We run indoor gel-bead arenas and want a radio-controlled turret with two barrels that a game master can set on our barricades.
Players of all ages will stand round it, so it will be leaned on, lifted by whatever sticks out and dripped on.

1. We will take 200 a year, at no more than £900 each, complete and ready to run.
2. It throws soaked gel beads of 7 to 8 mm. Each barrel has its own load of 1,200 beads (0.27 kg) and fires at least 7 a second, at every aim.
3. It pans without end and tilts from at least 5° below level to 35° above, both at 80°/s or better with a full load.
4. It stands on flat steel plate without drilling, within 340 x 230 mm. Nothing that turns may reach beyond 200 mm from the pan axis, nor above 350 mm.
5. Empty, it weighs no more than 4 kg.
6. It runs on our 11.1 V, 2,200 mAh packs (106 x 34 x 24 mm, XT30 plug) and draws about 90 W in play.
7. It survives a hand pressing down on a muzzle with 100 N, a hand lifting by its widest part with 100 N, and a finger pushing the sight with 50 N.
8. Bead water must drain away from motors and electronics.
9. Fingers must not reach gears or closing gaps.
10. One switch cuts all power, a second one only the firing, and loss of radio stops everything.
11. The operator aims by live picture on our 5.8 GHz screens, within the licence-free 25 mW.
12. Players must see from 10 m that it is live, by movement and light at the barrels.
13. Staff change packs and fill beads without tools.
14. We expect a light-engineering maker with its own machining, sheet work, printing and assembly, and the usual suppliers of mouldings, castings, coatings, electronics and hobby parts.

# The design

**What the price and 200 a year rule out**

£900 has to cover two powered axes, two launchers, radio and video. Industrial gearmotors with encoders would take too much of it, so both axes use hobby servos and the launchers are bought toy gearboxes. Moulds lose as well: a £5,000 tool spread over 200 turrets adds £25 to each for one shape, and there are some twenty plastic shapes. Most plastic parts are printed in nylon powder, most flat and folded parts are laser-cut from 5052 aluminium, and the axles, hub, pulleys, pinions and ring gear are turned from bar.

**Where the beads and the axes go**

1,200 beads of 7.5 mm hold 0.265 L. At 60% packing they need 0.44 L per barrel. One hopper on top would block the camera's place and raise the load above the tilt axis. Two pods beside the barrels keep it near the axis. Each is 96 wide, 84 high and 96 deep inside its ends, about 0.7 L before the funnel is taken off.

The muzzles stand 196.5 mm ahead of the tilt axis and 59 mm out to the side. With the tilt axis straight above the pan axis they would sweep √(196.5² + 59²) = 205 mm, which is over the limit. I set the tilt axis 30 mm behind, and the sweep falls to 177 mm. At a tilt axis height of 155 mm, the muzzles rise to 310 mm at 40° up.

**Endless pan with power going through it**

Battery and electronics could all ride on the turret and save the slip ring, but then the pack adds to the turning load and has to be changed on a part that moves. I keep it in the base. A six-way slip ring of 10 A a track carries battery and ground on two tracks each, since the head draws 6 A in fire and up to 11.5 A. The last two carry 6 V and the pan signal.

The turret turns on one 40 x 52 x 7 bearing round a hollow post, with the harness inside.

**Torque at pan and tilt**

A 25 kg cm servo stalls at 2.45 N·m and bears about a third of that, 0.82 N·m, continuously. The loaded head is about 2.4 kg, taken as 50 mm ahead of the tilt axis: 2.4 x 9.81 x 0.05 = 1.2 N·m. A direct drive fails. With 17 and 51 teeth of module 1.5, and 90% efficiency, the axis has 2.2 N·m continuous and 6.6 at stall. Unloaded speed is 360/3 = 120°/s; lifting the full head leaves 120 x (1 − 1.2/6.6) = 98°/s.

Panning needs less: 2.8 kg at a radius of 0.12 m, brought to speed in 0.2 s, takes about 0.4 N·m.

At stall the teeth carry 6.6/0.03825 = 173 N after losses, and 192 N before them. The pan ring is acetal and its pinion aluminium. The tilt sector is printed as one with the trunnion, so its teeth are 16 mm wide, against 8.9 on the ring; the pinions cover 13 and 8 mm of them. By Lewis, with a form factor of about 0.4, 192 N makes 25 MPa in the nylon and 40 in the acetal, under their yields of about 45 and 65. Flanged bushes centre each servo on its screws, and no mesh has to be set by hand.

**A head that can be leaned on**

One folded cradle carries launchers, barrels and pods. 100 N at a muzzle acts 123.5 mm ahead of the far end of the fold from which the front bulkhead hangs: 12.4 N·m. The fold is 104 mm wide. In 3 mm sheet its section modulus is 156 mm³, so 79 MPa if all of it works and about 160 if only half does. In 2 mm sheet the second case gives about 360 MPa, well over the alloy's 190.

Each fixed spindle is aluminium, 17 mm outside and 12 inside. Bending just ahead of its boss is 9.45 N·m on 363 mm³, or 26 MPa of the 275 that 6061-T6 bears. The sight's post is 7075, 5.5 x 2 mm at its root: 50 N x 16 mm / 3.67 mm³ = 218 MPa, against a yield of about 500.

**Feeding soft, wet beads at any aim**

A plain gravity tube would be simpler, but soft beads bridge over a narrow outlet. A stirred ten-pocket wheel at the bottom of each pod meters them instead. At 120 rpm it offers 20 beads a second. The funnel falls 55° at the rear, 23° at the front and 32° at the sides, so 15° remains at 40° up and 13° at 10° down.

The driver holds the feed motor to 0.022 N·m, which is 1.4 N at the pockets' radius of 15.5 mm, so a full duct stalls the wheel before it crushes beads. A duct and a short hose lead to a tee behind each barrel, where the launcher's nozzle pushes one bead through a silicone ring into a 7.5 mm barrel.

The feed motor stands upright in a post whose top rises above the bowl's slotted floor, so its shaft leaves above the draining water. The pods have weep holes.

**Barrels that show they are live**

The real barrel stays still. Round it a white windowed sleeve and muzzle shroud turn on two bearings. A 620 rpm gearmotor drives them through a round belt, 6.7 to 23 mm in radius, at 181 rpm. A belt slips when a hand grips the sleeve; gears would not. A ring of lamps sits behind each clear muzzle lens, with its leads running between barrel and spindle.

**Leads and switching**

The harness rises through the post and is tied to a cheek of the pedestal. All slack for tilting lies above that tie. Most of the head's leads meet at a switch board in the tail, with its sockets to the rear. The main switch holds on the one transistor that feeds everything; a toggle at the back turns on the launchers' supply. The controller turns off everything it drives when radio pulses stop, and the receiver's failsafe stops the pan.

**Building and servicing it**

The deck, with post, slip ring and pan servo, goes on the base shell. Then come bearing and ring gear, the guard with its skirt, and the tray with its magnet feet. The pedestal closes round the trunnion, with its spacers tightened first so that both tilt bearings line up. The head is built on the bench and held by four screws; pods, switch board and rear cover follow. The pack slides out behind a door with two thumb screws, and the lids lift by hand.

**Check against the brief**

- Price: not costed; parts and labour must be added up against the £900 before release. Bought drives and no moulds serve it, and suit 200 a year.
- Beads: 1,200 a pod, to be tested by filling. Firing rate: the wheel has ample supply; the launchers and 7 to 8 mm beads are to be tested.
- Pan: endless, met. Tilt: −10° to +40°, met. Speed: 98°/s worst by calculation, to be tested.
- Footprint: 299 x 206 mm, met. Sweep: 177 mm, met. Height: 310 mm, or 316 at the stop, met.
- Standing on steel: eight magnet feet. A pressed muzzle asks less than 10 N of each foot on the far side; to be tested.
- Mass: 3.3 kg estimated, to be weighed.
- Pack: fits, its top at 34.5 mm under the slip ring's end at 36. Power: 8 A x 11.1 V = 89 W in fire, to be measured; peaks can reach 16.5 A behind a 15 A fuse, and 11.5 A behind the head's 10 A one. How long each fuse bears that must be worked out from its curve, and the fuse or the current limits changed if it is too short.
- 100 N on a muzzle: spindle and cradle hold by calculation. The head is driven to its tilt stop, 24 mm from the axis, which puts 100 x 0.195/0.024 = 810 N on the tapped stay there. At 6 mm it would see about 300 MPa if its ends do not clamp; at 8 mm it sees 405 N x 15 mm / 49 mm³ = 124 MPa, where 303 steel yields at about 240. The end of the trunnion's slot keeps 5.2 mm of nylon on each side of the stay: 810/(2 x 5.2 x 16) = 5 MPa. The tilt bearings stand 41 mm apart and the muzzle 36 mm off their middle, so the nearer takes 100 x 56.5/41 = 138 N down besides half the 810 N: √(405² + 138²) = 428 N. Bearings of 5 x 13 x 4 mm, rated at about 430 N, would leave nothing for the head's weight, so they are 5 x 16 x 5 mm, bought to a static rating of at least 600 N. Stay and bearings hold by calculation; the printed trunnion is to be tested, and so are the tilt servo's own gears, which the hand drives backwards.
- 100 N up on a pod: to be tested. Lifted at the pod's outer edge, the pedestal's 1.5 mm soles see about 250 N at the worst screws. Their bending at the fold, 5.5 mm away, is still to be calculated, and the soles made thicker if it passes 190 MPa.
- 50 N on the sight: post met, at 218 MPa; its glued printed foot is to be tested.
- Water: drains provided, to be tested.
- Fingers: the pan gears are shut in. A guard alone would leave their teeth open to the side, so the deck reaches out under both gears and the guard over them, and a skirt hangs between the two, 2 mm clear of the deck to let water out. Missed at the open belts, though these slip: each needs a cover, and how it passes the shroud and is fixed to the barrel mount has to be worked out. Missed at the tilt gears too: they are covered from behind, and the pedestal's front has no window through which a finger could reach the sector, but the ways in over the front's top edge and through the open top of the cover behind must be shut, since the sector's ends come within about 4 mm of them at 40° up and 10° down. The head's leads rise there as well, so the closures have to be worked out round leads and swing. At 40° up the tail stays about 25 mm above the guard. At 10° down the housings under the pods pass about 25 mm from guard and deck, whose corners are cut back for this; a guard out to 83 mm would leave about 13. Three other closing gaps are missed: the left launcher comes within about 7 mm of the tilt servo at 40° up, and at 10° down the left spin motor comes within about 12 mm of that servo and the barrel mounts within about 21 mm of the disc. Each must leave 25 mm or be shut off from fingers, which takes a new layout there or a screen that clears the swing.
- Switches: provided, to be tested. Radio loss: drives are turned off, to be tested, but missed at the tilt, where a loaded head may sink (see below).
- Picture: 25 mW sender on 5.8 GHz, but the limit counts the antenna's gain too, so 25 mW radiated isn't shown; the sender must be set down by that gain. Its range is to be tested. Visibility at 10 m: to be tested.
- No tools for pack or beads: met.

One more miss stays open. With no brake, a loaded head may sink when switched off or when the radio is lost; it needs a brake or a counterbalance spring at the tilt axis. I accept one trade-off: with no pan encoder, the operator holds the heading by eye.

The model that follows does not yet have the tilt brake or spring, the belt covers, the closures over the tilt gears or the cures for the closing gaps at the tilt servo and over the disc. I hold back its release until the head stays up unpowered and every finger trap is put right.

design.py (build123d, millimetres) builds the pieces and their assembly, and ends with product, the parts list, where each made piece names the folder of its shop programs. Its other words: bodies: what moves as one, the first standing still; joins: how the copies of a body hold; joints: a tree, each at 0 in the pose drawn; stops: copies that meet at the end of a range; couples: gears, screws, belts and cables; cables: drawn only; order: each copy with the way it comes from, and how far; show: about six seconds of the product at work; yearly: how many are made in a year; spec: the ratings, loads, sizes and flows of such a product; drives: what moves each axis; tools: tool points with their payload. Part 1 of 4:

FILE: design.py
"""Radio-controlled twin-barrel gel-bead turret: endless pan, tilting head, two spinning sleeves, two hopper pods."""

from math import acos, atan2, cos, degrees, hypot, pi, radians, sin, tan

from build123d import *


# ---- Pose and axes. Base and turret sizes count from the pan axis on the floor, head sizes from the tilt axis; -y is forward.
PAN, TILT, SPIN = -18, 19, 20
TILT_LOW, TILT_HIGH = -10, 40
PIVOT_Y, PIVOT_Z = 30, 155
RIGHT, LEFT = 1, -1
SIDES = (RIGHT, LEFT)

# ---- Shop sizes
THICK, SHEET, THIN = 3, 2, 1.5
THICK_BEND = 4  # inside radius; in the thinner sheets it is one thickness
CLEAR_M3, CLEAR_M25, CLEAR_M2, CLEAR_M16, CLINCH_HOLE, JIG_HOLE = 3.4, 2.9, 2.4, 1.8, 4.2, 3.5
PILOT_3, PILOT_2 = 2.4, 1.7  # for thread-forming screws of 3 and 2.2
INSERT_D, INSERT_L, LONG_INSERT_L = 4, 4, 6  # M3 heat-set inserts
LEAD_IN, BLIND_LEAD_IN, GLUE_PLAY, SEAT_PLAY, PRINT_PLAY = 0.5, 1, 0.1, 0.02, 0.3
CLAMP_GAP, CLOSE_M3, BUSH_FLANGE_T = 0.1, 3.1, 0.5
TIE_W, TIE_T, TIE_SPAN, TIE_ROOM = 2.5, 1, 14, 4.5  # cable ties, through two holes of a wall

# ---- Feet, tray and shell
FOOT_D, FOOT_H, STUD_L, WASHER_T = 43, 6, 10, 1
FOOT_XS, FOOT_Y = (-110, -62, 98, 146), 81.5
FEET = [(x, s * FOOT_Y) for s in (-1, 1) for x in FOOT_XS]
TRAY_Z = FOOT_H + WASHER_T
TRAY_TOP = TRAY_Z + THIN
FLANGE_TOP = TRAY_TOP + SHEET
SHELL_TOP, SHELL_HALF, WALL_ANGLE, END_ANGLE = 60, 40, 72.5, 35
TOP_X0, TOP_X1, SKIRT_X0, SKIRT_X1 = -88, 89, -123, 159
FLANGE_EDGE = [(SKIRT_X0, 74), (-113, 88), (-56, 88), (-36, 70), (80, 70), (94, 88), (149, 88), (SKIRT_X1, 75)]
WALL_L = (SHELL_TOP - FLANGE_TOP) / sin(radians(WALL_ANGLE))
WALL_SETBACK = 2 * SHEET * tan(radians(WALL_ANGLE / 2))
SERVO_GAP, SERVO_GAP_LOW, SERVO_GAP_Y, SERVO_SILL = (-20, 45), (-12, 38), -33, 6
WALL_WINDOWS = [[(52, 32), (59, 32), (59, 44), (52, 44)], [(65, 32), (91, 32), (80, 44), (65, 44)]]  # x, and the way up the wall
SWITCH_AT, SWITCH_D = (-66, 35), 12
VENT_DOWN, VENT_REACH, VENT_SLOT = 37, 21, 2.5  # the diamond of slots in the sloping end
TRAY_DRAIN_AT, TRAY_DRAIN = (134, 0), (26, 44)
DOOR_X, DOOR_ANGLE, DOOR_PLAY, DOOR_SCREWS = -109, 64, 0.5, [(-116, s * 25) for s in SIDES]
BATTERY, BATTERY_AT = (106, 34, 24), (-31, 26)  # 3S 2200 mAh pack
STRAP_X, STRAP_W, STRAP_T, PAD_T = -66, 16, 1, 2
REGULATOR, REGULATOR_AT = (43, 17, 9), (22, -18)
BOARD_T, STANDOFF_L = 1.6, 6
POWER_BOARD, POWER_HOLES, POWER_AT = (76, 46), (68, 38), (-50, -19)  # the pack's plug and both fuses lie behind the door
POWER_SOCKETS = {"battery": (-26, 11), "switch": (0, -19), "regulator": (18, -11), "ring": (8, 16), "servo": (30, 1)}  # on the board

# ---- Deck, guard and pan joint
DECK_TOP = SHELL_TOP + SHEET
DECK_X0, DECK_X1, DECK_HALF, TONGUE_Y = -86, 86, 38, -56
DECK_SCREWS = [(x, s * 33) for s in (-1, 1) for x in (-51.5, 60.5, 77)]
GUARD_POSTS = [(x, s * y) for s in (-1, 1) for x, y in ((-60, 28), (66, 10))]
GUARD_SPACER, GUARD_R = 12, 57
GUARD_EDGE = [(-68, 22), (-62, 36), (-51, 41), (51, 41), (72, 13)]  # leaves 25 for a finger under the feeders, aimed right down
GUARD_Z = DECK_TOP + GUARD_SPACER
MODULE, PINION_TEETH, RING_TEETH, BACKLASH, GEAR_W = 1.5, 17, 51, 0.2, 8
RATIO, CENTRES = RING_TEETH / PINION_TEETH, MODULE * (PINION_TEETH + RING_TEETH) / 2
PAN_SERVO_X, PAN_SERVO_Y = 24, -45
GEAR_SKIRT, GEAR_SKIRT_T, GEAR_SKIRT_GAP = [((0, 0), 52), ((PAN_SERVO_X, PAN_SERVO_Y), 18)], 2, 2  # a circle round each pan gear
SERVO_L, SERVO_W, SERVO_H, SERVO_MID = 40, 20, 40.5, -10  # standard servo, from its shaft
LUG_L, LUG_T, LUG_DROP = 54.5, 2.5, 10.5
SERVO_HOLES = [(SERVO_MID + a * 24.5, b * 5) for a in (-1, 1) for b in (-1, 1)]  # standard servo pattern, 49 x 10
LUG_HOLE = 4.5  # flanged bushes in the lugs centre a servo on its screws, so that no mesh has to be set
HORN_D, HORN_T, HORN_TOP, HORN_PILOT, HORN_R = 20, 2.5, 5, 6, 7  # 25-tooth disc horn
SERVO_HANG = 12
PAN_SERVO_Z = SHELL_TOP - SERVO_HANG - BUSH_FLANGE_T + LUG_DROP
PINION_BORE, PINION_HEADS, PINION_WEB, TILT_GEAR_W = HORN_PILOT + 0.1, 4.2, 5.5, 13
PAN_BORE, PAN_OD, PAN_W, PAN_Z = 40, 52, 7, 70  # bearing 6808
PAN_INNER_LIP, PAN_OUTER_LIP, POST_BORE, POST_SPIGOT = 43, 49, 20, 24
SLIP_D, SLIP_L, SLIP_FLANGE, SLIP_FLANGE_T, SLIP_R, SLIP_HOLE = 22, 24, 44, 2.5, 17.5, 5.5  # six-way capsule
ROTOR_D, ROTOR_L, ROTOR_HOSE = 7.8, 9, (7, 11)  # a hose, tied on the rotor's stem, couples it to the disc
CLAMP_R, GEAR_SCREW_R, GEAR_SINK = 16.5, 31, 3.5
GEAR_Z = PAN_SERVO_Z + HORN_TOP
HUB_Z, HUB_STEP, HUB_D, HUB_NECK = 72, 77, 96, 79
DISC_Z, DISC_D, HARNESS_SLOT = 82, 120, (12.5, 9.5)  # the slot flattens the hose and so turns it
DISC_TOP = DISC_Z + SHEET
DISC_SCREWS = [(28, -32), (30, 16), (-28, -32), (-41, 12)]  # the last stands clear of the tilt servo
DISC_PINS, PIN_SEAT, DISC_PIN_L = [(s * 24, 27) for s in SIDES], 2.97, 14  # 3 m6 pins, pressed down flush with the hub's underside

# ---- Pedestal and tilt joint
PEDESTAL_HALF, PEDESTAL_Y0, PEDESTAL_Y1, PEDESTAL_ANGLE = 20.5, -50, 54, 51
FRONT_S0, FRONT_S1 = 2.5, 70  # up the sloping front
LOUVRE, LOUVRES, LOUVRE_S, LOUVRE_PITCH = (22, 2), 4, 25, 4
CHEEK_TOP = [(PEDESTAL_Y1, 153), (39, 168), (21, 168)]
CHEEK_HOLES = [(0.5 + 6.5 * k, 92) for k in range(3)]
CHEEK_TIE_Y, CHEEK_TIE_Z, CHEEK_TIE_SPAN = 8, 134, 7  # a tie on each cheek holds the leads beside the sector's swing
SOLE_Y0, SOLE_W, RETURN_S0, RETURN_W = -25, 13, 17, 13
SOLE_SCREWS = [(s * 12, y) for s in SIDES for y in (-20, 40)]
STOP_R, STOP_D, OVERRUN = 24, 11, 3  # a buffer in the sector's slot stops the head so many degrees past each end of its range
STAYS, STAY_D, STOP_STAY_D, STAY_L = [(19, 89.5), (PIVOT_Y, PIVOT_Z - STOP_R)], 5, 8, 2 * (PEDESTAL_HALF - THIN)
TILT_SERVO_H = 26  # low-profile case
TILT_SERVO_Z = PIVOT_Z - CENTRES
TILT_SERVO_X = LUG_DROP - PEDESTAL_HALF
TILT_BORE, TILT_OD, TILT_W = 5, 16, 5  # flanged bearing F625
TILT_PIN_D, TILT_PIN_L = 4.99, 46  # 5 g6, which slides in the bearings; flush with them, it clears the launchers
TILT_BEARING_X = PEDESTAL_HALF - THIN - 1
SECTOR_TEETH, SECTOR_W, TRUNNION_D, CHANNEL_HALF, RAIL_HALF, RAIL_L, RAIL_H = 10, 16, 22, 9, 22.5, 44, 9
SECTOR_MID = (TILT_LOW + TILT_HIGH) / 2
TRUNNION_SCREWS = [(s * 18.5, y) for s in SIDES for y in (-14, 14)]
GEAR_COVER_R, GEAR_COVER_T, GEAR_COVER_Z, GEAR_COVER_LIP = 42.5, 1.6, (88, 152), 60
GEAR_COVER_SCREWS, SERVO_LEAD_NOTCH = [(49, z) for z in (122, 143)], 9

# ---- Cradle
CRADLE_HALF, CRADLE_TOP, CRADLE_LOW, CRADLE_Y0, CRADLE_Y1 = 62, 36, -24, -80, 96
CRADLE_UNDER, CRADLE_INSIDE = CRADLE_TOP - THICK, CRADLE_HALF - THICK
TAIL_DROP = 52  # aimed right up, the tail hangs no lower under the tilt axis, which leaves 25 for a finger over the guard
CRADLE_VENT_Y, CRADLE_VENT_GRID, CRADLE_WINDOW_AT = 26, (74, 8, 2, 6), (27, 10)
TOP_TIE_Y, SIDE_TIE_Y, SIDE_TIE_Z = 57, 48, 10
TAB_W, TAB_L, COVER_SLOPE_L, COVER_VENT_GRID = 14, 16, 38, (7, 0, 7, 1)
CARRIER_Y, CARRIER_HALF, CARRIER_LOW, CARRIER_STANDOFF_L = 67, 52, 3.5, 5
COVER_SCREWS, CARRIER_SCREWS = ([(s * x, y - 10) for s in SIDES] for x, y in ((30, CRADLE_Y1), (36, CARRIER_Y)))
SWITCH_BOARD, SWITCH_BOARD_Z, SWITCH_HOLES = (100, 33), 12.5, [(s * x, y) for x, y in ((46, 10.5), (16.5, -11.5)) for s in SIDES]
SWITCH_SOCKETS = {"right launcher": (-30, 9.5), "ring": (-11, 9.5), "receiver": (14.5, 9.5), "left launcher": (32, 9.5),
                  "right feed": (-44.5, 3), "right spin": (-45, -3.2), "left feed": (44.5, 3), "left spin": (45, -3.2), "right lamp": (-18, -1),
                  "video": (-10, -1), "tilt": (0, -1), "arm": (10.5, -1), "left lamp": (19, -1)}  # on the board, seen from behind
ARM_SWITCH_AT, AERIAL_AT, AERIAL_L, PLUG_H = (-48.5, 25), (44, 86), 29, 8
RECEIVER, RECEIVER_Y = (22, 32, 12), -38.5

# ---- Barrels; their stations count forward from the cradle's front
BORE_X, BORE_Z, MOTOR_DROP = 36, 14.5, 35.5
BEARING_BORE, BEARING_OD, BEARING_W, INNER_LIP, OUTER_LIP = 17, 26, 5, 19.5, 23.5  # bearing 6803
BEARING_REAR, BEARING_FRONT = 22, 89
SPINDLE_BOSS, SPINDLE_BOSS_L, SPINDLE_BORE, SPINDLE_END, SPINDLE_SCREW_R = 32, 19.5, 12, 101, 12.5
SPINDLE_GROOVE_D, SPINDLE_GROOVE_W = 16, 3.5  # for the lamp's set screw
COLLAR_D, COLLAR_L, COLLAR_SCREW_S, COLLAR_SEAT = 44, 20.5, 10, 21.5
CUP_D, MOTOR_S, EAR_X, EAR_L = 29, 18, 19, 12
GEARMOTOR_D, GEARMOTOR_L, GEARMOTOR_HOLES = 25, 50, 17  # 25 mm gearmotor with a 4 mm D shaft
ROOT_D, ROOT_S0, ROOT_S1, SLEEVE_FLATS, SLEEVE_BORE = 47, 21.5, 34.5, 41, 34
SLEEVE_WINDOW, SLEEVE_WINDOW_S, FACES = (26, 10), 60, range(0, 360, 60)
SHROUD_S, RING_D, RING_S1, SHROUD_D, MUZZLE_BORE, MUZZLE_S = 80, 53, 94, 46.5, 34, 116.5
SPIGOT_D, SPIGOT_END, SHROUD_SCREW_S, SHROUD_SEAT = 41, 87, 83.5, 23.3
SHROUD_HOLES = [98 + 6.5 * k for k in range(3)]
CORE_D, LAMP_LEAD_R, LAMP_INSERT_R = 32, 9, 15.5
SLEEVE_SEAT, SEAT_RIBS, RIB_D, RIB_BITE = 26.5, 6, 1.6, 0.05  # as sintered: the ribs yield and centre the ring, and epoxy fills the rest
BELT_D, BELT_S, BELT_R_SLEEVE, BELT_R_PULLEY, GROOVE_R = 2, 30, 23, 6.7, 1.1
PULLEY_D, PULLEY_S, PULLEY_L, PULLEY_BORE, PULLEY_SET_S = 15, 23.5, 11, 4, 26
LAMP_D, LAMP_FLOOR, LAMP_END, LAMP_BOARD, LAMP_BOARD_T, LENS_D, LENS_BORE = 32.5, 106.5, 111.5, 28, 1, 29.5, 15
LAMP_FLATS, LAMP_FACETS = 31.6, 12
BARREL_D, BARREL_BORE, BARREL_END = 9.5, 7.5, 109  # gel-bead barrel tube 9.5 x 1

# ---- Launchers and feed
FEED_Y, HOSE_Y, PASSAGE, HOSE_D, HOSE_X0, HOSE_X1 = -48, -53, 9, 11, 53, 71
PORT_D, PORT_LEAN, PORT_BEND = 8.6, 25, 20  # the port leans back, so that the column holds the first bead against the nozzle
TEE_D, TEE_FRONT, TEE_SEAT, TEE_BORE, TEE_SCREW_Z = 14, 20, 10.5, 8.2, 10
TEE_SET_AT, TEE_SET_R = 15.5, 9.5  # the barrel's set screw
NOSE, NOSE_SOCKET, SOCKET_WALL = 14, 8, 1.8  # the launcher's square nose is its pilot in the tee
SEAL_BORE, SEAL_CORD, SEAL_AT, SEAL_GROOVE = 6.5, 1.5, 8.6, (10.6, 1.6)  # the groove lets the breech ring widen round a bead
NOZZLE_TIP, NOZZLE_CHAMFER = 8.5, 0.5  # shut, the chamfer presses 12% into the back of the ring and does not enter it
LAUNCHER_Y, LAUNCHER_W, NOZZLE_D, NOZZLE_STROKE, NOZZLE_COLLAR = -38, 24, 7.6, 11, 2.5  # compact toy gearbox
LAUNCHER_BOSSES = [(22, -15), (63, -31), (101, -16)]  # from its nose and bore
LAUNCHER_AXLES = [(68, -12), (79, -9), (89, -11), (84, -21)]
CYLINDER_D, CYLINDER_Y, CYLINDER_L = 20, 19, 41
CAN_D, CAN_Y, CAN_L, CAN_Z = 24.4, 28, 31, -25  # 370 motor
POD_X0, POD_X1, POD_Z0, POD_Z1, POD_Y0, POD_Y1 = 64, 160, -38.5, 45.5, -93, 3
POD_CUT, POD_BIG_CUT, POD_SHEET, POD_PLATE, POD_INSET = 10, 20, 1, 3, 5.5
STITCHES, STITCH_L, STITCH_PITCH, POD_DRAIN_Y = 4, 9, 12, -15
PANEL_X0, PANEL_X1 = POD_X0 + POD_CUT, POD_X1 - POD_CUT
POD_PANELS = [[(PANEL_X0, 17.5), (PANEL_X0, 30), (80, 36), (126, 36), (130, 40), (141, 40), (PANEL_X1, 31), (PANEL_X1, 17.5)],
              [(PANEL_X0, 13.5), (PANEL_X1, 13.5), (PANEL_X1, -14), (131, -33), (125, -33), (121, -29), (79, -29), (PANEL_X0, -24)]]
POD_FLANGE, WALL_FLANGE, WALL_SCREWS = 10.5, (-19.5, 26.5), [(y, z) for y in (-65, -5) for z in (-17, 21)]
POD_WEEPS, WEEP_D = [(84, -84), (130, -84), (107, -6)], 4  # at both ends of the floor
FUNNEL_T, FUNNEL_GAP, FUNNEL_NOTCH, FUNNEL_RISE = 1.6, 0.4, 3.2, 36
FUNNEL_REAR, FUNNEL_FRONT, FUNNEL_SIDE = 55, 23, 32  # degrees; every slope still falls to the wheel from end to end of the tilt
WHEEL_X, POCKET_R, POCKETS, WHEEL_HUB, BOWL_D, BOWL_Z = 112, 15.5, 10, 22.4, 40, -35.5
PADDLE_T, PADDLE_Z, WHEEL_PLAY = 1.2, (3, 6.2), 0.4  # heights count from the bowl's floor
ROOF_Z, ROOF_X, ROOF_SLOPE, FIN_T, FIN_Y = 8.6, 3, 25, 2, -11.6  # from the wheel's axis
DOME_Z, DOME_TOP, DOME_D, STIRRERS = 12, 19.5, 7, 3
POST_D, POST_CAP, BOWL_DRAINS, BOWL_DRAIN = 18.6, 1.5, (-25, 10, 45, 90, 130), (7, 1.6)
DUCT_R, BOWL_WALL = 14, 2.5
FEED_X, FEEDER_W, FEEDER_Y0, FEEDER_Y1, FEEDER_Z0 = 108, 28, -86, -28, -57.5
FEEDER_DIMPLES, FEEDER_PORES, FEEDER_PANEL = [(-76, -44), (-34, -44)], [(-65, -53), (-48, -53)], (25, 6)
FEEDER_SCREWS, FEEDER_BAY, FEEDER_LEAD_Y, FEEDER_LEAD_Z = [(FEED_X + 9 * a, -64) for a in (-1, 1)], 15, -79, -51.5
GROMMET_BORE, GROMMET_HOLE, GROMMET_D, FEEDER_WALL = 3.6, 5.5, 7.5, 3
N20, N20_SHAFT, N20_REACH, N20_BOSS, N20_HOLES, N20_Z = (12, 10, 24), 3, 10, 4, 9, -28.5  # N20 gearmotor with its D shaft, upright
LID_X, LID_W, LID_Y0, HINGE_Y, HINGE_RISE, LID_OPEN, MAGNET_Y = 122, 30, -56, -10, 3, 110, -50
LID_T, KNUCKLE_W, KNUCKLE_R, HINGE_PIN, HINGE_PIN_L = 3, 15, 2.7, 2, 24
MAGNET_D, MAGNET_H = 6, 3

# ---- Sight and camera
SIGHT_Y, SIGHT_Z, SIGHT_D, SIGHT_FOOT_TOP, SIGHT_SCREWS = -64, 62, 10, 46, [(0, -69.5), (0, -58.5)]
SIGHT_POST, SIGHT_TANG = 5.5, 9
CAMERA_W, CAMERA_H, CAMERA_Y0, CAMERA_Y1, CAMERA_SCREW_Y = 26, 24, -28, -13, -19
SENDER_Y0, SENDER_Y1, SENDER_Z0, SENDER_Z1, ANTENNA_Y, ANTENNA_Z = -12, 57, 55, 77, 49, 91.5
SENDER_SCREWS, SENDER_LEAD_Y, CAMERA_LEAD = [(0, 19), (0, 48)], 34, (-6, -5)
MOUNT_SCREWS, MOUNT_FOOT_T, SENDER_SEAT, LEAD_HOLE = [(s * 18.5, 38) for s in SIDES], 3, 4, 11
SMA_D = 6.35  # SMA, 1/4-36

UP, DOWN = (Align.CENTER, Align.CENTER, Align.MIN), (Align.CENTER, Align.CENTER, Align.MAX)
CUT = Mode.SUBTRACT


# ================================================================ shared features

def front(y):
    """The plane at y, seen from ahead: its sketches are in x and z, and it extrudes forward."""
    return Plane.XZ.offset(-y)


def flank(x):
    """The plane at x, seen from the right: its sketches are in y and z."""
    return Plane.YZ.offset(x)


def radial(s, angle, r):
    """A place on a barrel at station s whose z points outward."""
    return Pos(0, 0, s) * Rot(0, 0, angle) * Rot(0, 90, 0) * Pos(0, 0, r)


def sideways(frame, side, x, y, z):
    """A place at side * x whose z points out to that side."""
    return frame * Pos(side * x, y, z) * Rot(0, 90 * side, 0)


def circle_of(radius, count, start=0):
    return [(radius * cos(radians(start + 360 * k / count)), radius * sin(radians(start + 360 * k / count))) for k in range(count)]


def corners(size, at=(0, 0)):
    return [(at[0] + a * size[0] / 2, at[1] + b * size[1] / 2) for a in (-1, 1) for b in (-1, 1)]


def outline(points, radius=0, mode=Mode.ADD):
    """Adds a polygon to the open sketch, whichever way round its points run."""
    area = sum(a[0] * b[1] - a[1] * b[0] for a, b in zip(points, points[1:] + points[:1]))
    face = Face(Wire.make_polygon(points if area > 0 else points[::-1]))
    add(face.fillet_2d(radius, face.vertices()) if radius else face, mode=mode)


def holes(points, d, mode=CUT):
    with Locations(*points):
        Circle(d / 2, mode=mode)


def spin_profile(points, mode=Mode.ADD):
    """Revolves a half section, given as (diameter, z), about z."""
    with BuildSketch(Plane.XZ) as half:
        outline([(d / 2, z) for d, z in points])
    revolve(half.sketch, Axis.Z, mode=mode)


def lead_in(d, size=LEAD_IN):
    """Chamfers the mouth of a bore that runs down from each of the open locations."""
    Cone(d / 2 - size, d / 2 + size, 2 * size, align=DOWN, mode=CUT)


def blind_thread(depth, d=3, core=2.5):
    """The room of a blind tapped hole below z = 0: thread, run-out and drill point."""
    with BuildPart() as hole:
        spin_profile([(0, 0), (d, 0), (d, -depth), (core, -depth), (core, -depth - 1.5), (0, -depth - 1.5 - 0.3 * core)])
    return hole.part


def fold(plane, heading, distance, spans, angle, t, r=None):
    """Bends the sheet that lies on plane, at distance along heading (0 is the plane's y), over the given spans. Returns the next flat's plane."""
    edge = Plane(plane.location * Rot(0, 0, heading) * Pos(0, distance))
    rise = t + (r or t) if angle > 0 else -(r or t)
    for a, b in spans:
        strip = edge.location * Face(Wire.make_polygon([(a, 0, 0), (b, 0, 0), (b, 0, t), (a, 0, t)]))
        revolve(strip, Axis(edge.origin + edge.z_dir * rise, edge.x_dir * (1 if angle > 0 else -1)), abs(angle))
    return Plane(edge.location * Pos(0, 0, rise) * Rot(angle, 0, 0) * Pos(0, 0, -rise))


def gear_face(teeth, count=None):
    """Involute teeth of 20 degrees with one tooth on +x; with count, a sector of so many about +x."""
    pitch = MODULE * teeth / 2
    base, tip, root = pitch * cos(radians(20)), pitch + MODULE, pitch - 1.25 * MODULE
    involute = lambda r: tan(acos(min(base / r, 1))) - acos(min(base / r, 1))
    half = lambda r: (pi * MODULE / 2 - BACKLASH) / (2 * pitch) + involute(pitch) - involute(r)
    at = lambda r, a: (r * cos(a), r * sin(a))
    start, step = max(base, root), 2 * pi / teeth
    middles = [(k - (count - 1) / 2) * step for k in range(count)] if count else [k * step for k in range(teeth)]
    with BuildSketch() as face:
        with BuildLine():
            for a in middles:
                for s in (-1, 1):
                    ThreePointArc(*[at(r, a + s * half(r)) for r in (start, (start + tip) / 2, tip)])
                    if start > root:
                        Line(at(root, a + s * half(root)), at(start, a + s * half(start)))
                Line(at(tip, a - half(tip)), at(tip, a + half(tip)))
                if not count or a != middles[-1]:
                    Line(at(root, a + half(root)), at(root, a + step - half(root)))
            if count:
                Polyline(at(root, middles[-1] + half(root)), (0, 0), at(root, middles[0] - half(root)))
        make_face()
    return face.sketch


def handed(part, side):
    return part if side == RIGHT else mirror(part, Plane.YZ)


# ================================================================ base

SKIRT_HALF = SHELL_HALF + WALL_L * cos(radians(WALL_ANGLE))


def make_base_shell():
    """Hat section with foot tabs; the right end folds down between the walls and the left takes the battery door."""
    end_setback = 2 * SHEET * tan(radians(END_ANGLE / 2))
    half, x1, flat = SHELL_HALF - WALL_SETBACK, TOP_X1 - end_setback, WALL_L - 1.5 * WALL_SETBACK
    top = Plane.XY.offset(SHELL_TOP - SHEET)
    with BuildPart() as shell:
        with BuildSketch(top):
            outline([(TOP_X0, -half), (SERVO_GAP[0], -half), (SERVO_GAP[0], SERVO_GAP_Y), (SERVO_GAP[1], SERVO_GAP_Y), (SERVO_GAP[1], -half), (x1, -half),
                     (x1, half), (TOP_X0, half)])
            Circle(SLIP_FLANGE / 2 + 1.5, mode=CUT)
            holes(DECK_SCREWS + GUARD_POSTS, CLINCH_HOLE)
        extrude(amount=SHEET)
        for s, spans in ((-1, [(TOP_X0, SERVO_GAP[0]), (SERVO_GAP[1], x1)]), (1, [(TOP_X0, x1)])):
            wall = fold(top, 90 - 90 * s, half, [(s * a, s * b) for a, b in spans], -WALL_ANGLE, SHEET)
            on_wall = lambda points: [(s * x, WALL_L - WALL_SETBACK - up) for x, up in points]
            with BuildSketch(wall):
                outline([(s * TOP_X0, 0), (s * (TOP_X1 + 4), 0), (s * (SKIRT_X1 - 3), flat), (s * SKIRT_X0, flat)])
                for window in WALL_WINDOWS:
                    outline(on_wall(window), 1, CUT)
                if s < 0:
                    (a, b), (c, d) = SERVO_GAP, SERVO_GAP_LOW
                    outline(on_wall([(a, WALL_L), (a, 30), (c, 26), (c, SERVO_SILL), (d, SERVO_SILL), (d, 26), (b, 30), (b, WALL_L)]), 1, CUT)
                    holes(on_wall([SWITCH_AT]), SWITCH_D + 0.2)
            extrude(amount=SHEET)
            flange = fold(wall, 0, flat, [(s * SKIRT_X0, s * (SKIRT_X1 - 3))], WALL_ANGLE, SHEET)
            start = abs(flange.origin.Y)
            with BuildSketch(flange):
                outline([(s * x, y - start) for x, y in [(SKIRT_X0, start), *FLANGE_EDGE, (SKIRT_X1, start)]])
                holes([(s * x, FOOT_Y - start) for x in FOOT_XS], 5.5)
            extrude(amount=SHEET)
        end = fold(top, -90, x1, [(-half + SHEET, half - SHEET)], -END_ANGLE, SHEET)
        length = (SHELL_TOP - FLANGE_TOP) / sin(radians(END_ANGLE)) - end_setback - 0.5
        high, low = SHELL_HALF - SHEET - 0.3, SKIRT_HALF - SHEET - 0.6
        with BuildSketch(end):
            outline([(-half + SHEET, 0), (half - SHEET, 0), (high, 4), (low, length), (-low, length), (-high, 4)])
            with Locations((0, VENT_DOWN)):
                with PolarLocations(VENT_REACH * cos(pi / 4), 4, 45):
                    SlotOverall(25, VENT_SLOT, rotation=90, mode=CUT)
        extrude(amount=SHEET)
    return shell.part


def make_tray():
    """Floor of the base, clamped under the shell by the foot studs"""
    edge = [(x + (1 if x < 0 else -1), y - 1) for x, y in FLANGE_EDGE]
    with BuildPart() as tray:
        with BuildSketch():
            outline(edge + [(x, -y) for x, y in edge[::-1]], 2)
            holes(FEET, 5.5)
            holes(corners(POWER_HOLES, POWER_AT) + DOOR_SCREWS, CLINCH_HOLE)
            with Locations(*[(STRAP_X, BATTERY_AT[1] + s * (BATTERY[1] / 2 + 1.5)) for s in (-1, 1)]):
                SlotOverall(STRAP_W + 5, 3, mode=CUT)
            with Locations(TRAY_DRAIN_AT):
                RectangleRounded(*TRAY_DRAIN, 4, mode=CUT)
        extrude(amount=THIN)
    return tray.part


def make_battery_door():
    """Closes the base's left end from the tray to under the roof's edge, which sheds drips on to it; two thumb screws hold its foot"""
    low, high, slope = SKIRT_HALF - SHEET - 2 * DOOR_PLAY, SHELL_HALF - WALL_SETBACK - DOOR_PLAY, radians(DOOR_ANGLE)
    foot = Plane.XY.offset(TRAY_TOP)
    length = (SHELL_TOP - SHEET - DOOR_PLAY - TRAY_TOP - 2 * THIN + THIN * cos(slope)) / sin(slope)
    with BuildPart() as door:
        with BuildSketch(foot):
            outline([(SKIRT_X0 + 1, 4 - low), (DOOR_X, -low), (DOOR_X, low), (SKIRT_X0 + 1, low - 4)])
            holes(DOOR_SCREWS, CLEAR_M3)
        extrude(amount=THIN)
        with BuildSketch(fold(foot, -90, DOOR_X, [(-low, low)], DOOR_ANGLE, THIN)) as leaf:
            outline([(-low, 0), (low, 0), (high, length), (-high, length)])
        extrude(leaf.sketch, THIN)
    return door.part


def make_battery_pad():
    """Keeps the pack's soft pouch off the tray"""
    with BuildPart() as pad:
        with BuildSketch():
            RectangleRounded(*BATTERY[:2], 3)
        extrude(amount=PAD_T)
    return pad.part


def over_gears(grow=0, mode=Mode.ADD):
    """Adds the outline of the pan gears' skirt, grown by so much, to the open sketch."""
    for at, r in GEAR_SKIRT:
        holes([at], 2 * (r + grow), mode)


def make_deck():
    """Reaches out under both pan gears"""
    a, b = SERVO_GAP[0] + 3, SERVO_GAP[1] - 1
    with BuildPart() as deck:
        with BuildSketch():
            outline([(DECK_X0, -26), (DECK_X0 + 4, -DECK_HALF), (a, -DECK_HALF), (a, TONGUE_Y), (b, TONGUE_Y), (b, -DECK_HALF),
                     (DECK_X1 - 4, -DECK_HALF), (DECK_X1, -26), (DECK_X1, 26), (DECK_X1 - 4, DECK_HALF), (DECK_X0 + 4, DECK_HALF), (DECK_X0, 26)], 2)
            over_gears(1)
            holes([(PAN_SERVO_X, PAN_SERVO_Y)], HORN_D + 1.5)
            Circle(POST_SPIGOT / 2 + 0.1, mode=CUT)
            holes(DECK_SCREWS + GUARD_POSTS + circle_of(SLIP_R, 3), CLEAR_M3)
            holes([(PAN_SERVO_X + x, PAN_SERVO_Y + y) for x, y in SERVO_HOLES], CLINCH_HOLE)
        extrude(amount=SHEET)
    return deck.part


def make_guard():
    """Lies over the pan gears, close under the disc, and carries their skirt."""
    with BuildPart() as guard:
        with BuildSketch():
            outline(GUARD_EDGE + [(x, -y) for x, y in GUARD_EDGE[::-1]], 2)
            Circle(GUARD_R)
            over_gears(1)
            Circle(HUB_D / 2 + 1, mode=CUT)
            holes(GUARD_POSTS, CLEAR_M3)
        extrude(amount=SHEET)
    return guard.part


def make_gear_skirt():
    """Glued under the guard, it keeps fingers from both pan gears; water leaves through the gap over the deck."""
    with BuildPart() as skirt:
        with BuildSketch():
            over_gears()
            over_gears(-GEAR_SKIRT_T, CUT)
        extrude(amount=GUARD_SPACER - GEAR_SKIRT_GAP)
    return skirt.part


POST_SHOULDER = PAN_Z - DECK_TOP
POST_TOP = POST_SHOULDER + PAN_W - CLAMP_GAP  # the clamp ring bears on the bearing, not on the post
POST_SEAT, POST_FOOT = PAN_BORE - SEAT_PLAY, -1.5
CLAMP_SCREWS = circle_of(CLAMP_R, 6, 30)


def make_pan_post():
    """Hollow stub axle of the pan joint"""
    with BuildPart() as post:
        spin_profile([(POST_BORE, POST_FOOT), (POST_SPIGOT - 2 * LEAD_IN, POST_FOOT), (POST_SPIGOT, POST_FOOT + LEAD_IN), (POST_SPIGOT, 0), (PAN_INNER_LIP, 0),
                      (PAN_INNER_LIP, POST_SHOULDER), (POST_SEAT, POST_SHOULDER), (POST_SEAT, POST_TOP - LEAD_IN), (POST_SEAT - 2 * LEAD_IN, POST_TOP),
                      (POST_BORE + 2 * LEAD_IN, POST_TOP), (POST_BORE, POST_TOP - LEAD_IN)])
        with Locations(*[Pos(x, y) * Rot(180, 0, 0) for x, y in circle_of(SLIP_R, 3)]):
            add(blind_thread(6.5), mode=CUT)
        with Locations(*[(x, y, POST_TOP) for x, y in CLAMP_SCREWS]):
            add(blind_thread(8), mode=CUT)
    return post.part


def make_clamp_ring():
    """Holds the pan bearing's inner ring on the post"""
    with BuildPart() as ring:
        with BuildSketch():
            Circle(PAN_INNER_LIP / 2)
            Circle(POST_BORE / 2, mode=CUT)
            holes(CLAMP_SCREWS, CLEAR_M3)
        extrude(amount=SHEET)
    return ring.part


HUB_H, HUB_FLANGE, HUB_SEAT = DISC_Z - HUB_Z, HUB_STEP - HUB_Z, PAN_Z + PAN_W - HUB_Z
HEAD_POCKET, HEAD_RECESS, HEAD_ROOM = 7, 54, 2  # for the heads of the sole screws


def make_turntable_hub():
    """Seats the pan bearing's outer ring and carries the disc"""
    with BuildPart() as hub:
        spin_profile([(PAN_OD + 2 * LEAD_IN, 0), (HUB_NECK, 0), (HUB_NECK, HUB_FLANGE), (HUB_D, HUB_FLANGE), (HUB_D, HUB_H - LEAD_IN),
                      (HUB_D - 2 * LEAD_IN, HUB_H), (HEAD_RECESS, HUB_H), (HEAD_RECESS, HUB_H - HEAD_ROOM), (PAN_OUTER_LIP, HUB_H - HEAD_ROOM),
                      (PAN_OUTER_LIP, HUB_SEAT), (PAN_OD, HUB_SEAT), (PAN_OD, LEAD_IN)])
        with Locations(Plane.XY.offset(HUB_H)):
            with Locations(*circle_of(GEAR_SCREW_R, 4), *DISC_SCREWS):
                Hole(1.5)
            with Locations(*DISC_PINS):
                CounterSinkHole(PIN_SEAT / 2, PIN_SEAT / 2 + LEAD_IN, counter_sink_angle=90)
            with Locations(*SOLE_SCREWS[1::2]):
                Hole(HEAD_POCKET / 2, HEAD_ROOM)
    return hub.part


RING_H, RING_SEAT = HUB_Z - CLAMP_GAP - GEAR_Z, PAN_Z - GEAR_Z  # the lip bears on the bearing before the rim meets the hub


def make_ring_gear():
    """Its bore centres on the pan bearing, and its lip clamps the outer ring into the hub."""
    with BuildPart() as gear:
        extrude(gear_face(RING_TEETH), RING_H)
        spin_profile([(0, 0), (PAN_OUTER_LIP, 0), (PAN_OUTER_LIP, RING_SEAT), (PAN_OD + GLUE_PLAY, RING_SEAT), (PAN_OD + GLUE_PLAY, RING_H), (0, RING_H)], CUT)
        with Locations((0, 0, RING_H)):
            lead_in(PAN_OD + GLUE_PLAY)
        with Locations(Rot(180, 0, 0)), PolarLocations(GEAR_SCREW_R, 4):
            CounterBoreHole(CLEAR_M3 / 2, 3, GEAR_SINK)
    return gear.part


def make_pinion(width):
    """Sits on the pilot of a servo's disc horn; the tilt's is wider than the pan's, for the printed sector."""
    with BuildPart() as pinion:
        extrude(gear_face(PINION_TEETH), width)
        with Locations(Rot(180, 0, 0)):
            CounterSinkHole(PINION_BORE / 2, PINION_BORE / 2 + LEAD_IN, counter_sink_angle=90)
        with Locations((0, 0, width)), PolarLocations(HORN_R, 4):
            CounterBoreHole(CLEAR_M2 / 2, PINION_HEADS / 2, width - PINION_WEB)
    return pinion.part


# ================================================================ turret

def make_disc():
    with BuildPart() as disc:
        with BuildSketch():
            Circle(DISC_D / 2)
            SlotOverall(*HARNESS_SLOT, rotation=90, mode=CUT)
            holes(DISC_SCREWS + SOLE_SCREWS, CLEAR_M3)
            holes(DISC_PINS, 3.2)
        extrude(amount=SHEET)
    return disc.part


def up_the_front(s, depth=0):
    """y and z of the point that lies s up the pedestal's front and depth behind it."""
    a = radians(PEDESTAL_ANGLE)
    return PEDESTAL_Y0 + s * cos(a) + depth * sin(a), DISC_TOP + s * sin(a) - depth * cos(a)


TILT_SEAT = TILT_OD + SEAT_PLAY  # reamed, with room for retaining compound
RETURN_SCREWS = [up_the_front(s, RETURN_W - 4.8) for s in (RETURN_S0 + 6, FRONT_S1 - 6)]
TILT_SERVO_HOLES = [(PIVOT_Y + y, TILT_SERVO_Z + z) for y, z in SERVO_HOLES]
CHEEK_TIE_HOLES = [(CHEEK_TIE_Y + a * (CHEEK_TIE_SPAN + TIE_T) / 2, CHEEK_TIE_Z) for a in (-1, 1)]


def cheek(side, setback):
    """Adds a cheek, its front edge so far behind the pedestal's front, and its sole to the open part."""
    half, sole_z, inside = PEDESTAL_HALF - 2 * THIN, DISC_TOP + 2 * THIN, side * (PEDESTAL_HALF - THIN)
    with BuildSketch(flank(inside)) as plate:
        outline([up_the_front(FRONT_S1, setback), up_the_front(FRONT_S0, setback), (SOLE_Y0 - THIN, DISC_TOP), (SOLE_Y0 - THIN, sole_z + THIN / 2),
                 (SOLE_Y0, sole_z + THIN / 2), (SOLE_Y0, sole_z), (PEDESTAL_Y1, sole_z), *CHEEK_TOP])
        holes([(PIVOT_Y, PIVOT_Z)], TILT_SEAT)
        holes(STAYS, CLOSE_M3)  # the stays line the two cheeks up
        holes(GEAR_COVER_SCREWS + CHEEK_TIE_HOLES, CLEAR_M3)
        if side == RIGHT:
            holes(CHEEK_HOLES, 2.5)
        else:
            with Locations((PIVOT_Y + SERVO_MID, TILT_SERVO_Z)):
                Rectangle(SERVO_L + 0.6, SERVO_W + 0.6, mode=CUT)
            holes(TILT_SERVO_HOLES, CLINCH_HOLE)
            holes(RETURN_SCREWS, CLEAR_M3)
    extrude(plate.sketch, side * THIN)
    fold(Plane((inside, 0, sole_z), (0, -side, 0), (side, 0, 0)), 0, 0, [(-side * SOLE_Y0, -side * PEDESTAL_Y1)], -90, THIN)
    with BuildSketch(Plane.XY.offset(DISC_TOP)) as sole:
        edge = PEDESTAL_HALF - SOLE_W  # its front corner is cut, to clear the brake's punch
        outline([(side * x, y) for x, y in ((half, SOLE_Y0), (edge + 4, SOLE_Y0), (edge, SOLE_Y0 + 4), (edge, PEDESTAL_Y1), (half, PEDESTAL_Y1))])
        holes(SOLE_SCREWS, CLINCH_HOLE)
    extrude(sole.sketch, THIN)


def make_pedestal():
    """Vented front and right cheek from one sheet, with a return for the left cheek."""
    right, left = PEDESTAL_HALF - 2 * THIN, 3 * THIN - PEDESTAL_HALF
    face = Plane((0, *up_the_front(0, THIN)), (1, 0, 0), (0, -sin(radians(PEDESTAL_ANGLE)), cos(radians(PEDESTAL_ANGLE))))
    with BuildPart() as pedestal:
        with BuildSketch(face):
            outline([(left, FRONT_S0), (right, FRONT_S0), (right, FRONT_S1), (left, FRONT_S1)])
            with Locations((0, LOUVRE_S)), GridLocations(0, LOUVRE_PITCH, 1, LOUVRES):
                SlotOverall(*LOUVRE, mode=CUT)
        extrude(amount=THIN)
        fold(face, -90, right, [(-FRONT_S0, -FRONT_S1)], -90, THIN)
        cheek(RIGHT, 2 * THIN)
        fold(face, 90, -left, [(RETURN_S0, FRONT_S1)], -90, THIN)
        with BuildSketch(flank(THIN - PEDESTAL_HALF)):
            outline([up_the_front(RETURN_S0, 2 * THIN), up_the_front(FRONT_S1, 2 * THIN), up_the_front(FRONT_S1, RETURN_W), up_the_front(RETURN_S0, RETURN_W)])
            holes(RETURN_SCREWS, CLINCH_HOLE)
        extrude(amount=THIN)
    return pedestal.part


def make_left_cheek():
    """Carries the tilt servo"""
    with BuildPart() as plate:
        cheek(LEFT, 0)
    return plate.part


TRUNNION_END = TILT_BEARING_X - 0.25


def make_trunnion():
    """Hub for the tilt pin, toothed sector with its stop slot, and two webs with rails that carry the cradle; the harness lies between them"""
    hub_half, rail_z, way_in = TILT_BEARING_X - 1.5, CRADLE_UNDER - RAIL_H, TILT_BORE + PRINT_PLAY
    start, sweep_by = TILT_LOW - OVERRUN - 90, TILT_HIGH - TILT_LOW + 2 * OVERRUN
    with BuildPart() as trunnion:
        with BuildSketch(flank(0)):
            with PolarLocations(STOP_R, 2, start, sweep_by, endpoint=True):
                Circle(STOP_D / 2 + 5.5)
            Circle(TRUNNION_D / 2 - 1)
            make_hull()
            add(gear_face(RING_TEETH, SECTOR_TEETH), rotation=SECTOR_MID - 90)
            with BuildLine(mode=Mode.PRIVATE) as way:
                CenterArc((0, 0), STOP_R, start, sweep_by)
            SlotArc(way.wire(), STOP_D + 2 * PRINT_PLAY, mode=CUT)
        extrude(amount=SECTOR_W / 2, both=True)
        with Locations(flank(0)):
            Cylinder(TRUNNION_D / 2, 2 * hub_half)
        with Locations(*[flank(0).location * Rot(a, 0, 0) * Pos(0, 0, hub_half) for a in (0, 180)]):
            Cone(5, 4, TRUNNION_END - hub_half, align=UP)  # bears on the inner rings only
        for s in SIDES:
            with BuildSketch(flank(s * CHANNEL_HALF)):
                outline([(-TRUNNION_D / 2, 0), (TRUNNION_D / 2, 0), (RAIL_L / 2, rail_z), (-RAIL_L / 2, rail_z)])
            extrude(amount=s * (hub_half - CHANNEL_HALF))
            with Locations((s * (CHANNEL_HALF + RAIL_HALF) / 2, 0, rail_z)):
                Box(RAIL_HALF - CHANNEL_HALF, RAIL_L, RAIL_H, align=UP)
        with BuildSketch(flank(0)):  # used as sintered: the set screw presses the pin into the bore's V, which leaves no play
            with Locations((0, (way_in - TILT_PIN_D) * sin(pi / 4))):
                RectangleRounded(way_in, way_in, 2.2, rotation=45)
        extrude(amount=TRUNNION_END, both=True, mode=CUT)
        with Locations(flank(TRUNNION_END)):
            lead_in(way_in)
        with Locations(*[(x, y, CRADLE_UNDER) for x, y in TRUNNION_SCREWS]):
            CounterBoreHole(1.6, INSERT_D / 2, LONG_INSERT_L, RAIL_H)
        with Locations((0, 0, TRUNNION_D / 2)):
            Cylinder(INSERT_D, INSERT_L, align=DOWN)
            CounterBoreHole(1.6, INSERT_D / 2, INSERT_L, TRUNNION_D / 2)
    return trunnion.part


def make_gear_cover():
    """Closes the pedestal's back and goes round the sector's swing. Its top slopes, to pass under the
    head's leads"""
    half, (z0, z1), t = PEDESTAL_HALF - THIN - CLAMP_GAP, GEAR_COVER_Z, GEAR_COVER_T
    y0, y1 = GEAR_COVER_SCREWS[0][0] - 3.5, PIVOT_Y + GEAR_COVER_R + t
    with BuildPart() as cover:
        for less, mode in ((0, Mode.ADD), (t, CUT)):
            lip = GEAR_COVER_LIP - less / sin(pi / 4)
            with BuildSketch(flank(0)):
                holes([(PIVOT_Y, PIVOT_Z)], 2 * (y1 - PIVOT_Y - less), Mode.ADD)
                outline([(y0, z0), (PEDESTAL_Y1 - less, z0), (PEDESTAL_Y1 - less, z1), (y0, z1)])
                outline([(y0, z0), (y1, z0), (y1, z1 + lip - y1), (lip, z1), (y0, z1)], mode=Mode.INTERSECT)
            extrude(amount=half - less, both=True, mode=mode)
        with Locations((0, y0, z0)):  # the sides stand back from the tilt servo's nuts
            Box(2 * half, PEDESTAL_Y1 - t - y0, TILT_SERVO_Z + SERVO_W / 2 - z0, align=(Align.CENTER, Align.MIN, Align.MIN), mode=CUT)
        with Locations((-half, y0, z0)):
            Box(SERVO_LEAD_NOTCH, PEDESTAL_Y1 - y0, SERVO_LEAD_NOTCH, align=Align.MIN, mode=CUT)
        with Locations(*[sideways(Location(), s, half, y, z) for s in SIDES for y, z in GEAR_COVER_SCREWS]):
            Cylinder(3.4, half - CHANNEL_HALF, align=DOWN)
            Hole(PILOT_3 / 2, half - CHANNEL_HALF)
    return cover.part


# ================================================================ head

MOTOR_Z = BORE_Z - MOTOR_DROP
SPINDLE_SCREWS = circle_of(SPINDLE_SCREW_R, 4, 45)
LAUNCHER_SCREWS = [(LAUNCHER_Y + y, BORE_Z + z) for y, z in LAUNCHER_BOSSES]
TEE_SCREWS = [(HOSE_Y, BORE_Z + s * TEE_SCREW_Z) for s in (-1, 1)]
TIE_PITCH = TIE_SPAN + TIE_T
TAIL_Y = (TAIL_DROP + CRADLE_LOW * cos(radians(TILT_HIGH))) / sin(radians(TILT_HIGH))
TAIL_Z = (CRADLE_Y1 * sin(radians(TILT_HIGH)) - TAIL_DROP) / cos(radians(TILT_HIGH))


def make_cradle():
    """Top, bulkhead and two side walls from one plate, thick enough for a hand that leans on a muzzle or lifts by a pod"""
    half, y0, z1 = CRADLE_INSIDE - THICK_BEND, CRADLE_Y0 + THICK + THICK_BEND, CRADLE_UNDER - THICK_BEND
    top, leg, waist = Plane.XY.offset(CRADLE_UNDER), BORE_X + GEARMOTOR_D / 2 + 1, MOTOR_Z + GEARMOTOR_D / 2 + 1
    with BuildPart() as cradle:
        with BuildSketch(top):
            outline([(-half, y0), (half, y0), (half, CRADLE_Y1), (-half, CRADLE_Y1)])
            holes(TRUNNION_SCREWS + COVER_SCREWS + CARRIER_SCREWS + [(s * TIE_PITCH / 2, TOP_TIE_Y) for s in SIDES], CLEAR_M3)
            holes(SIGHT_SCREWS, JIG_HOLE)
            holes([(s * BORE_X, FEED_Y - TEE_SET_AT) for s in SIDES], CLEAR_M3)  # the key reaches the barrels' set screws here
            holes(MOUNT_SCREWS, CLINCH_HOLE)
            holes([(0, SENDER_LEAD_Y)], LEAD_HOLE)
            holes([AERIAL_AT], SMA_D + 0.15)
            with Locations((0, CRADLE_VENT_Y)), GridLocations(*CRADLE_VENT_GRID):
                SlotOverall(20, 4, mode=CUT)  # vents over the launchers
        extrude(amount=THICK)
        fold(top, 180, -y0, [(THICK - half, half - THICK)], -90, THICK, THICK_BEND)
        with BuildSketch(front(CRADLE_Y0 + THICK)):
            edge = [(half - THICK, z1), (CRADLE_INSIDE, z1 - 5), (CRADLE_INSIDE, MOTOR_Z - 5), (leg, MOTOR_Z - 5), (leg, waist)]
            outline(edge + [(-x, z) for x, z in edge[::-1]])
            for s in SIDES:
                holes([(s * BORE_X, BORE_Z)], BEARING_BORE + 0.2)
                holes([(s * BORE_X + x, BORE_Z + z) for x, z in SPINDLE_SCREWS], JIG_HOLE)
                holes([(s * (BORE_X + EAR_X), MOTOR_Z)], CLEAR_M3)
        extrude(amount=THICK)
        for s in SIDES:
            fold(top, -90 * s, half, [(-s * (y0 + THICK), -s * CRADLE_Y1)], -90, THICK, THICK_BEND)
            with BuildSketch(flank(s * CRADLE_INSIDE)):
                outline([(y0 + THICK, z1), (CRADLE_Y1, z1), (CRADLE_Y1, TAIL_Z), (TAIL_Y, CRADLE_LOW), (y0 + THICK, CRADLE_LOW)])
                holes(TEE_SCREWS, JIG_HOLE)
                holes([(SIDE_TIE_Y, SIDE_TIE_Z + a * TIE_PITCH / 2) for a in (-1, 1)], CLEAR_M3)
                holes(WALL_SCREWS + LAUNCHER_SCREWS, CLINCH_HOLE)
                holes([(HOSE_Y, BORE_Z)], HOSE_D + 1)
                with Locations(CRADLE_WINDOW_AT):
                    RectangleRounded(26, 24, 4, mode=CUT)
            extrude(amount=s * THICK)
    return cradle.part


def hang(y, edge, screws):
    """Adds two tabs to the open part, an upright sheet whose back is at y and whose upper edge is at edge; they are folded forward under the cradle's top."""
    spans, z1 = [(x - TAB_W / 2, x + TAB_W / 2) for x, _ in screws], CRADLE_UNDER - 2 * THIN
    with BuildSketch(front(y)) as roots:
        for a, b in spans:
            outline([(a, edge), (b, edge), (b, z1), (a, z1)])
    extrude(roots.sketch, THIN)
    fold(front(y), 0, z1, spans, 90, THIN)
    with BuildSketch(Plane.XY.offset(CRADLE_UNDER)) as tabs:
        for a, b in spans:
            outline([(a, y - TAB_L), (b, y - TAB_L), (b, y - 2 * THIN), (a, y - 2 * THIN)])
        holes(screws, CLINCH_HOLE)
    extrude(tabs.sketch, -THIN)


def make_board_carrier():
    """Holds the switch board behind the launchers with its sockets to the rear, where they are plugged in the open"""
    top, bottom, waist = SWITCH_BOARD_Z + SWITCH_BOARD[1] / 2, SWITCH_BOARD_Z - SWITCH_BOARD[1] / 2 - 1, BORE_X - LAUNCHER_W / 2 - 1
    edge = [(CARRIER_HALF, top), (CARRIER_HALF, CARRIER_LOW), (waist, CARRIER_LOW), (waist, bottom)]
    with BuildPart() as carrier:
        with BuildSketch(front(CARRIER_Y)):
            outline(edge + [(-x, z) for x, z in edge[::-1]], 1)
            holes([(x, SWITCH_BOARD_Z + z) for x, z in SWITCH_HOLES], CLINCH_HOLE)
        extrude(amount=THIN)
        hang(CARRIER_Y, top, CARRIER_SCREWS)
    return carrier.part

def make_rear_cover():
    """Back and vented underside of the tail. It hangs from the cradle's top and stands clear of both walls"""
    half, back, angle, root = CRADLE_INSIDE - DOOR_PLAY, front(CRADLE_Y1), 90 - TILT_HIGH, CRADLE_UNDER - 2 * THIN - 1
    z0, z1, shoulder = TAIL_Z + 2 * THIN * tan(radians(angle / 2)), CRADLE_UNDER - DOOR_PLAY, CRADLE_UNDER - THICK_BEND
    with BuildPart() as cover:
        with BuildSketch(back):
            outline([(-half, z0), (half, z0), (half, shoulder), (half - THICK_BEND, z1), (THICK_BEND - half, z1), (-half, shoulder)])
            with Locations(*[(x, root) for x, _ in COVER_SCREWS]):
                Rectangle(TAB_W + 2 * THIN, THICK_BEND, align=(Align.CENTER, Align.MIN), mode=CUT)
            holes([ARM_SWITCH_AT], 6.2)
        extrude(amount=THIN)
        hang(CRADLE_Y1, root, COVER_SCREWS)
        with BuildSketch(fold(back, 180, -z0, [(-half, half)], angle, THIN)):
            outline([(-half, 0), (half, 0), (half, COVER_SLOPE_L), (-half, COVER_SLOPE_L)])
            with Locations((0, COVER_SLOPE_L / 2)), GridLocations(*COVER_VENT_GRID):
                SlotOverall(24, 3, rotation=90, mode=CUT)
        extrude(amount=THIN)
    return cover.part


SPINDLE_SEAT = BEARING_BORE - SEAT_PLAY


def make_spindle():
    """Fixed hollow axle of a sleeve; the inner barrel and the lamp's lead pass through it"""
    with BuildPart() as spindle:
        spin_profile([(SPINDLE_BORE, -SHEET), (BEARING_BORE - 2 * LEAD_IN, -SHEET), (BEARING_BORE, LEAD_IN - SHEET), (BEARING_BORE, 0), (SPINDLE_BOSS, 0),
                      (SPINDLE_BOSS, SPINDLE_BOSS_L - LEAD_IN), (SPINDLE_BOSS - 2 * LEAD_IN, SPINDLE_BOSS_L), (INNER_LIP, SPINDLE_BOSS_L),
                      (INNER_LIP, BEARING_REAR), (SPINDLE_SEAT, BEARING_REAR), (SPINDLE_SEAT, SPINDLE_END - LEAD_IN),
                      (SPINDLE_SEAT - 2 * LEAD_IN, SPINDLE_END), (SPINDLE_BORE, SPINDLE_END)])
        spin_profile([(d, SHROUD_HOLES[0] + a * SPINDLE_GROOVE_W / 2)
                      for d, a in ((SPINDLE_GROOVE_D, -1), (BEARING_OD, -1), (BEARING_OD, 1), (SPINDLE_GROOVE_D, 1))], CUT)
        with Locations(*[Pos(x, y) * Rot(180, 0, 0) for x, y in SPINDLE_SCREWS]):
            add(blind_thread(7.5), mode=CUT)
        with Locations(*[radial(COLLAR_SCREW_S, a, 0) for a in (0, 90)]):
            Cylinder(1.5, SPINDLE_BOSS, align=UP, mode=CUT)
    return spindle.part


def make_barrel_mount(side):
    """Root collar with the spin motor's cup below it and an ear on the outer side."""
    with BuildPart() as mount:
        with BuildSketch():
            Circle(COLLAR_D / 2)
            holes([(0, -MOTOR_DROP)], CUP_D, Mode.ADD)
            Rectangle(CUP_D - 3, MOTOR_DROP, align=(Align.CENTER, Align.MAX))
        extrude(amount=COLLAR_L)
        with BuildSketch():
            with Locations((EAR_X / 2, -MOTOR_DROP)):
                SlotCenterToCenter(EAR_X, 9)
        extrude(amount=EAR_L)
        Hole(SPINDLE_BOSS / 2 + 0.15)
        with Locations((0, -MOTOR_DROP)):
            Cylinder(GEARMOTOR_D / 2 + 0.2, MOTOR_S, align=UP, mode=CUT)
            Hole(3.7)
            with Locations((-GEARMOTOR_HOLES / 2, 0), (GEARMOTOR_HOLES / 2, 0), (EAR_X, 0)):
                Hole(CLEAR_M3 / 2)
        with Locations(*[radial(COLLAR_SCREW_S, a, COLLAR_SEAT) for a in (0, 90)]):
            Cylinder(3.2, 2, align=UP, mode=CUT)
            Hole(CLEAR_M3 / 2, 8)
    return handed(mount.part, side)


SHROUD_SCREW_ANGLES = (60, 240)


def seat_ribs(start, end):
    """Adds the ribs of a bearing seat to the open part; their ends at the mouth are pointed."""
    with Locations(Pos(0, 0, start) * Rot(0 if end > start else 180, 0, 0)), PolarLocations((BEARING_OD + RIB_D) / 2 - RIB_BITE, SEAT_RIBS):
        Cylinder(RIB_D / 2, abs(end - start) - 1.5, align=UP)
        with Locations((0, 0, abs(end - start) - 1.5)):
            Cone(RIB_D / 2, 0.4, 1, align=UP)


def make_sleeve():
    """Six-sided windowed tube; its root ring is the belt's pulley and seats the rear bearing."""
    seat, shoulder = SLEEVE_SEAT, BEARING_REAR + BEARING_W
    with BuildPart() as sleeve:
        with BuildSketch(Plane.XY.offset(ROOT_S1)):
            RegularPolygon(SLEEVE_FLATS / 2, 6, major_radius=False, rotation=30)
            Circle(SHROUD_D / 2, mode=Mode.INTERSECT)
        extrude(amount=SHROUD_S - ROOT_S1)
        spin_profile([(0, ROOT_S0), (ROOT_D - 2, ROOT_S0), (ROOT_D, ROOT_S0 + 1), (ROOT_D, ROOT_S1 - 1), (ROOT_D - 2, ROOT_S1), (0, ROOT_S1)])
        spin_profile([(0, SHROUD_S), (SPIGOT_D - 0.4, SHROUD_S), (SPIGOT_D - 0.4, SPIGOT_END - LEAD_IN), (SPIGOT_D - 1.4, SPIGOT_END), (0, SPIGOT_END)])
        spin_profile([(0, ROOT_S0), (seat + 2 * LEAD_IN, ROOT_S0), (seat, ROOT_S0 + LEAD_IN), (seat, shoulder), (OUTER_LIP, shoulder),
                      (OUTER_LIP, shoulder + 2.5), (SLEEVE_BORE, shoulder + 2.5), (SLEEVE_BORE, SPIGOT_END), (0, SPIGOT_END)], CUT)
        spin_profile([(seat + 4, ROOT_S0), (ROOT_D - 7, ROOT_S0), (ROOT_D - 7, shoulder + 0.5), (seat + 4, shoulder + 0.5)], CUT)  # cored
        seat_ribs(shoulder, ROOT_S0)
        with BuildSketch(Plane.XY.offset(ROOT_S1)):
            RegularPolygon(SLEEVE_FLATS / 2 - 2.5, 6, major_radius=False, rotation=30)
        extrude(amount=SHROUD_S - ROOT_S1 - 2, mode=CUT)
        with BuildSketch(Plane.XZ):
            with Locations((BELT_R_SLEEVE - BELT_D / 2 + GROOVE_R + 1, BELT_S)):
                SlotCenterToCenter(2, 2 * GROOVE_R)
        revolve(axis=Axis.Z, mode=CUT)
        for angle in FACES:
            with Locations(radial((ROOT_S1 + SHROUD_S) / 2, angle, SLEEVE_FLATS / 2 - 0.8)):
                Box(SHROUD_S - ROOT_S1 - 4, 17, 2, align=UP, mode=CUT)
            with Locations(radial(SLEEVE_WINDOW_S, angle, SLEEVE_BORE / 2)):
                Box(*SLEEVE_WINDOW, 8, mode=CUT)
            with Locations(radial(ROOT_S1 + 7, angle, SLEEVE_FLATS / 2 - 1.5)):
                Box(1.5, SLEEVE_WINDOW[1], 2, align=UP, mode=CUT)
        with Locations(*[radial(SHROUD_SCREW_S, a, SPIGOT_D / 2) for a in SHROUD_SCREW_ANGLES]):
            Hole(1.5, 5)  # for M2 heat-set inserts
    return sleeve.part
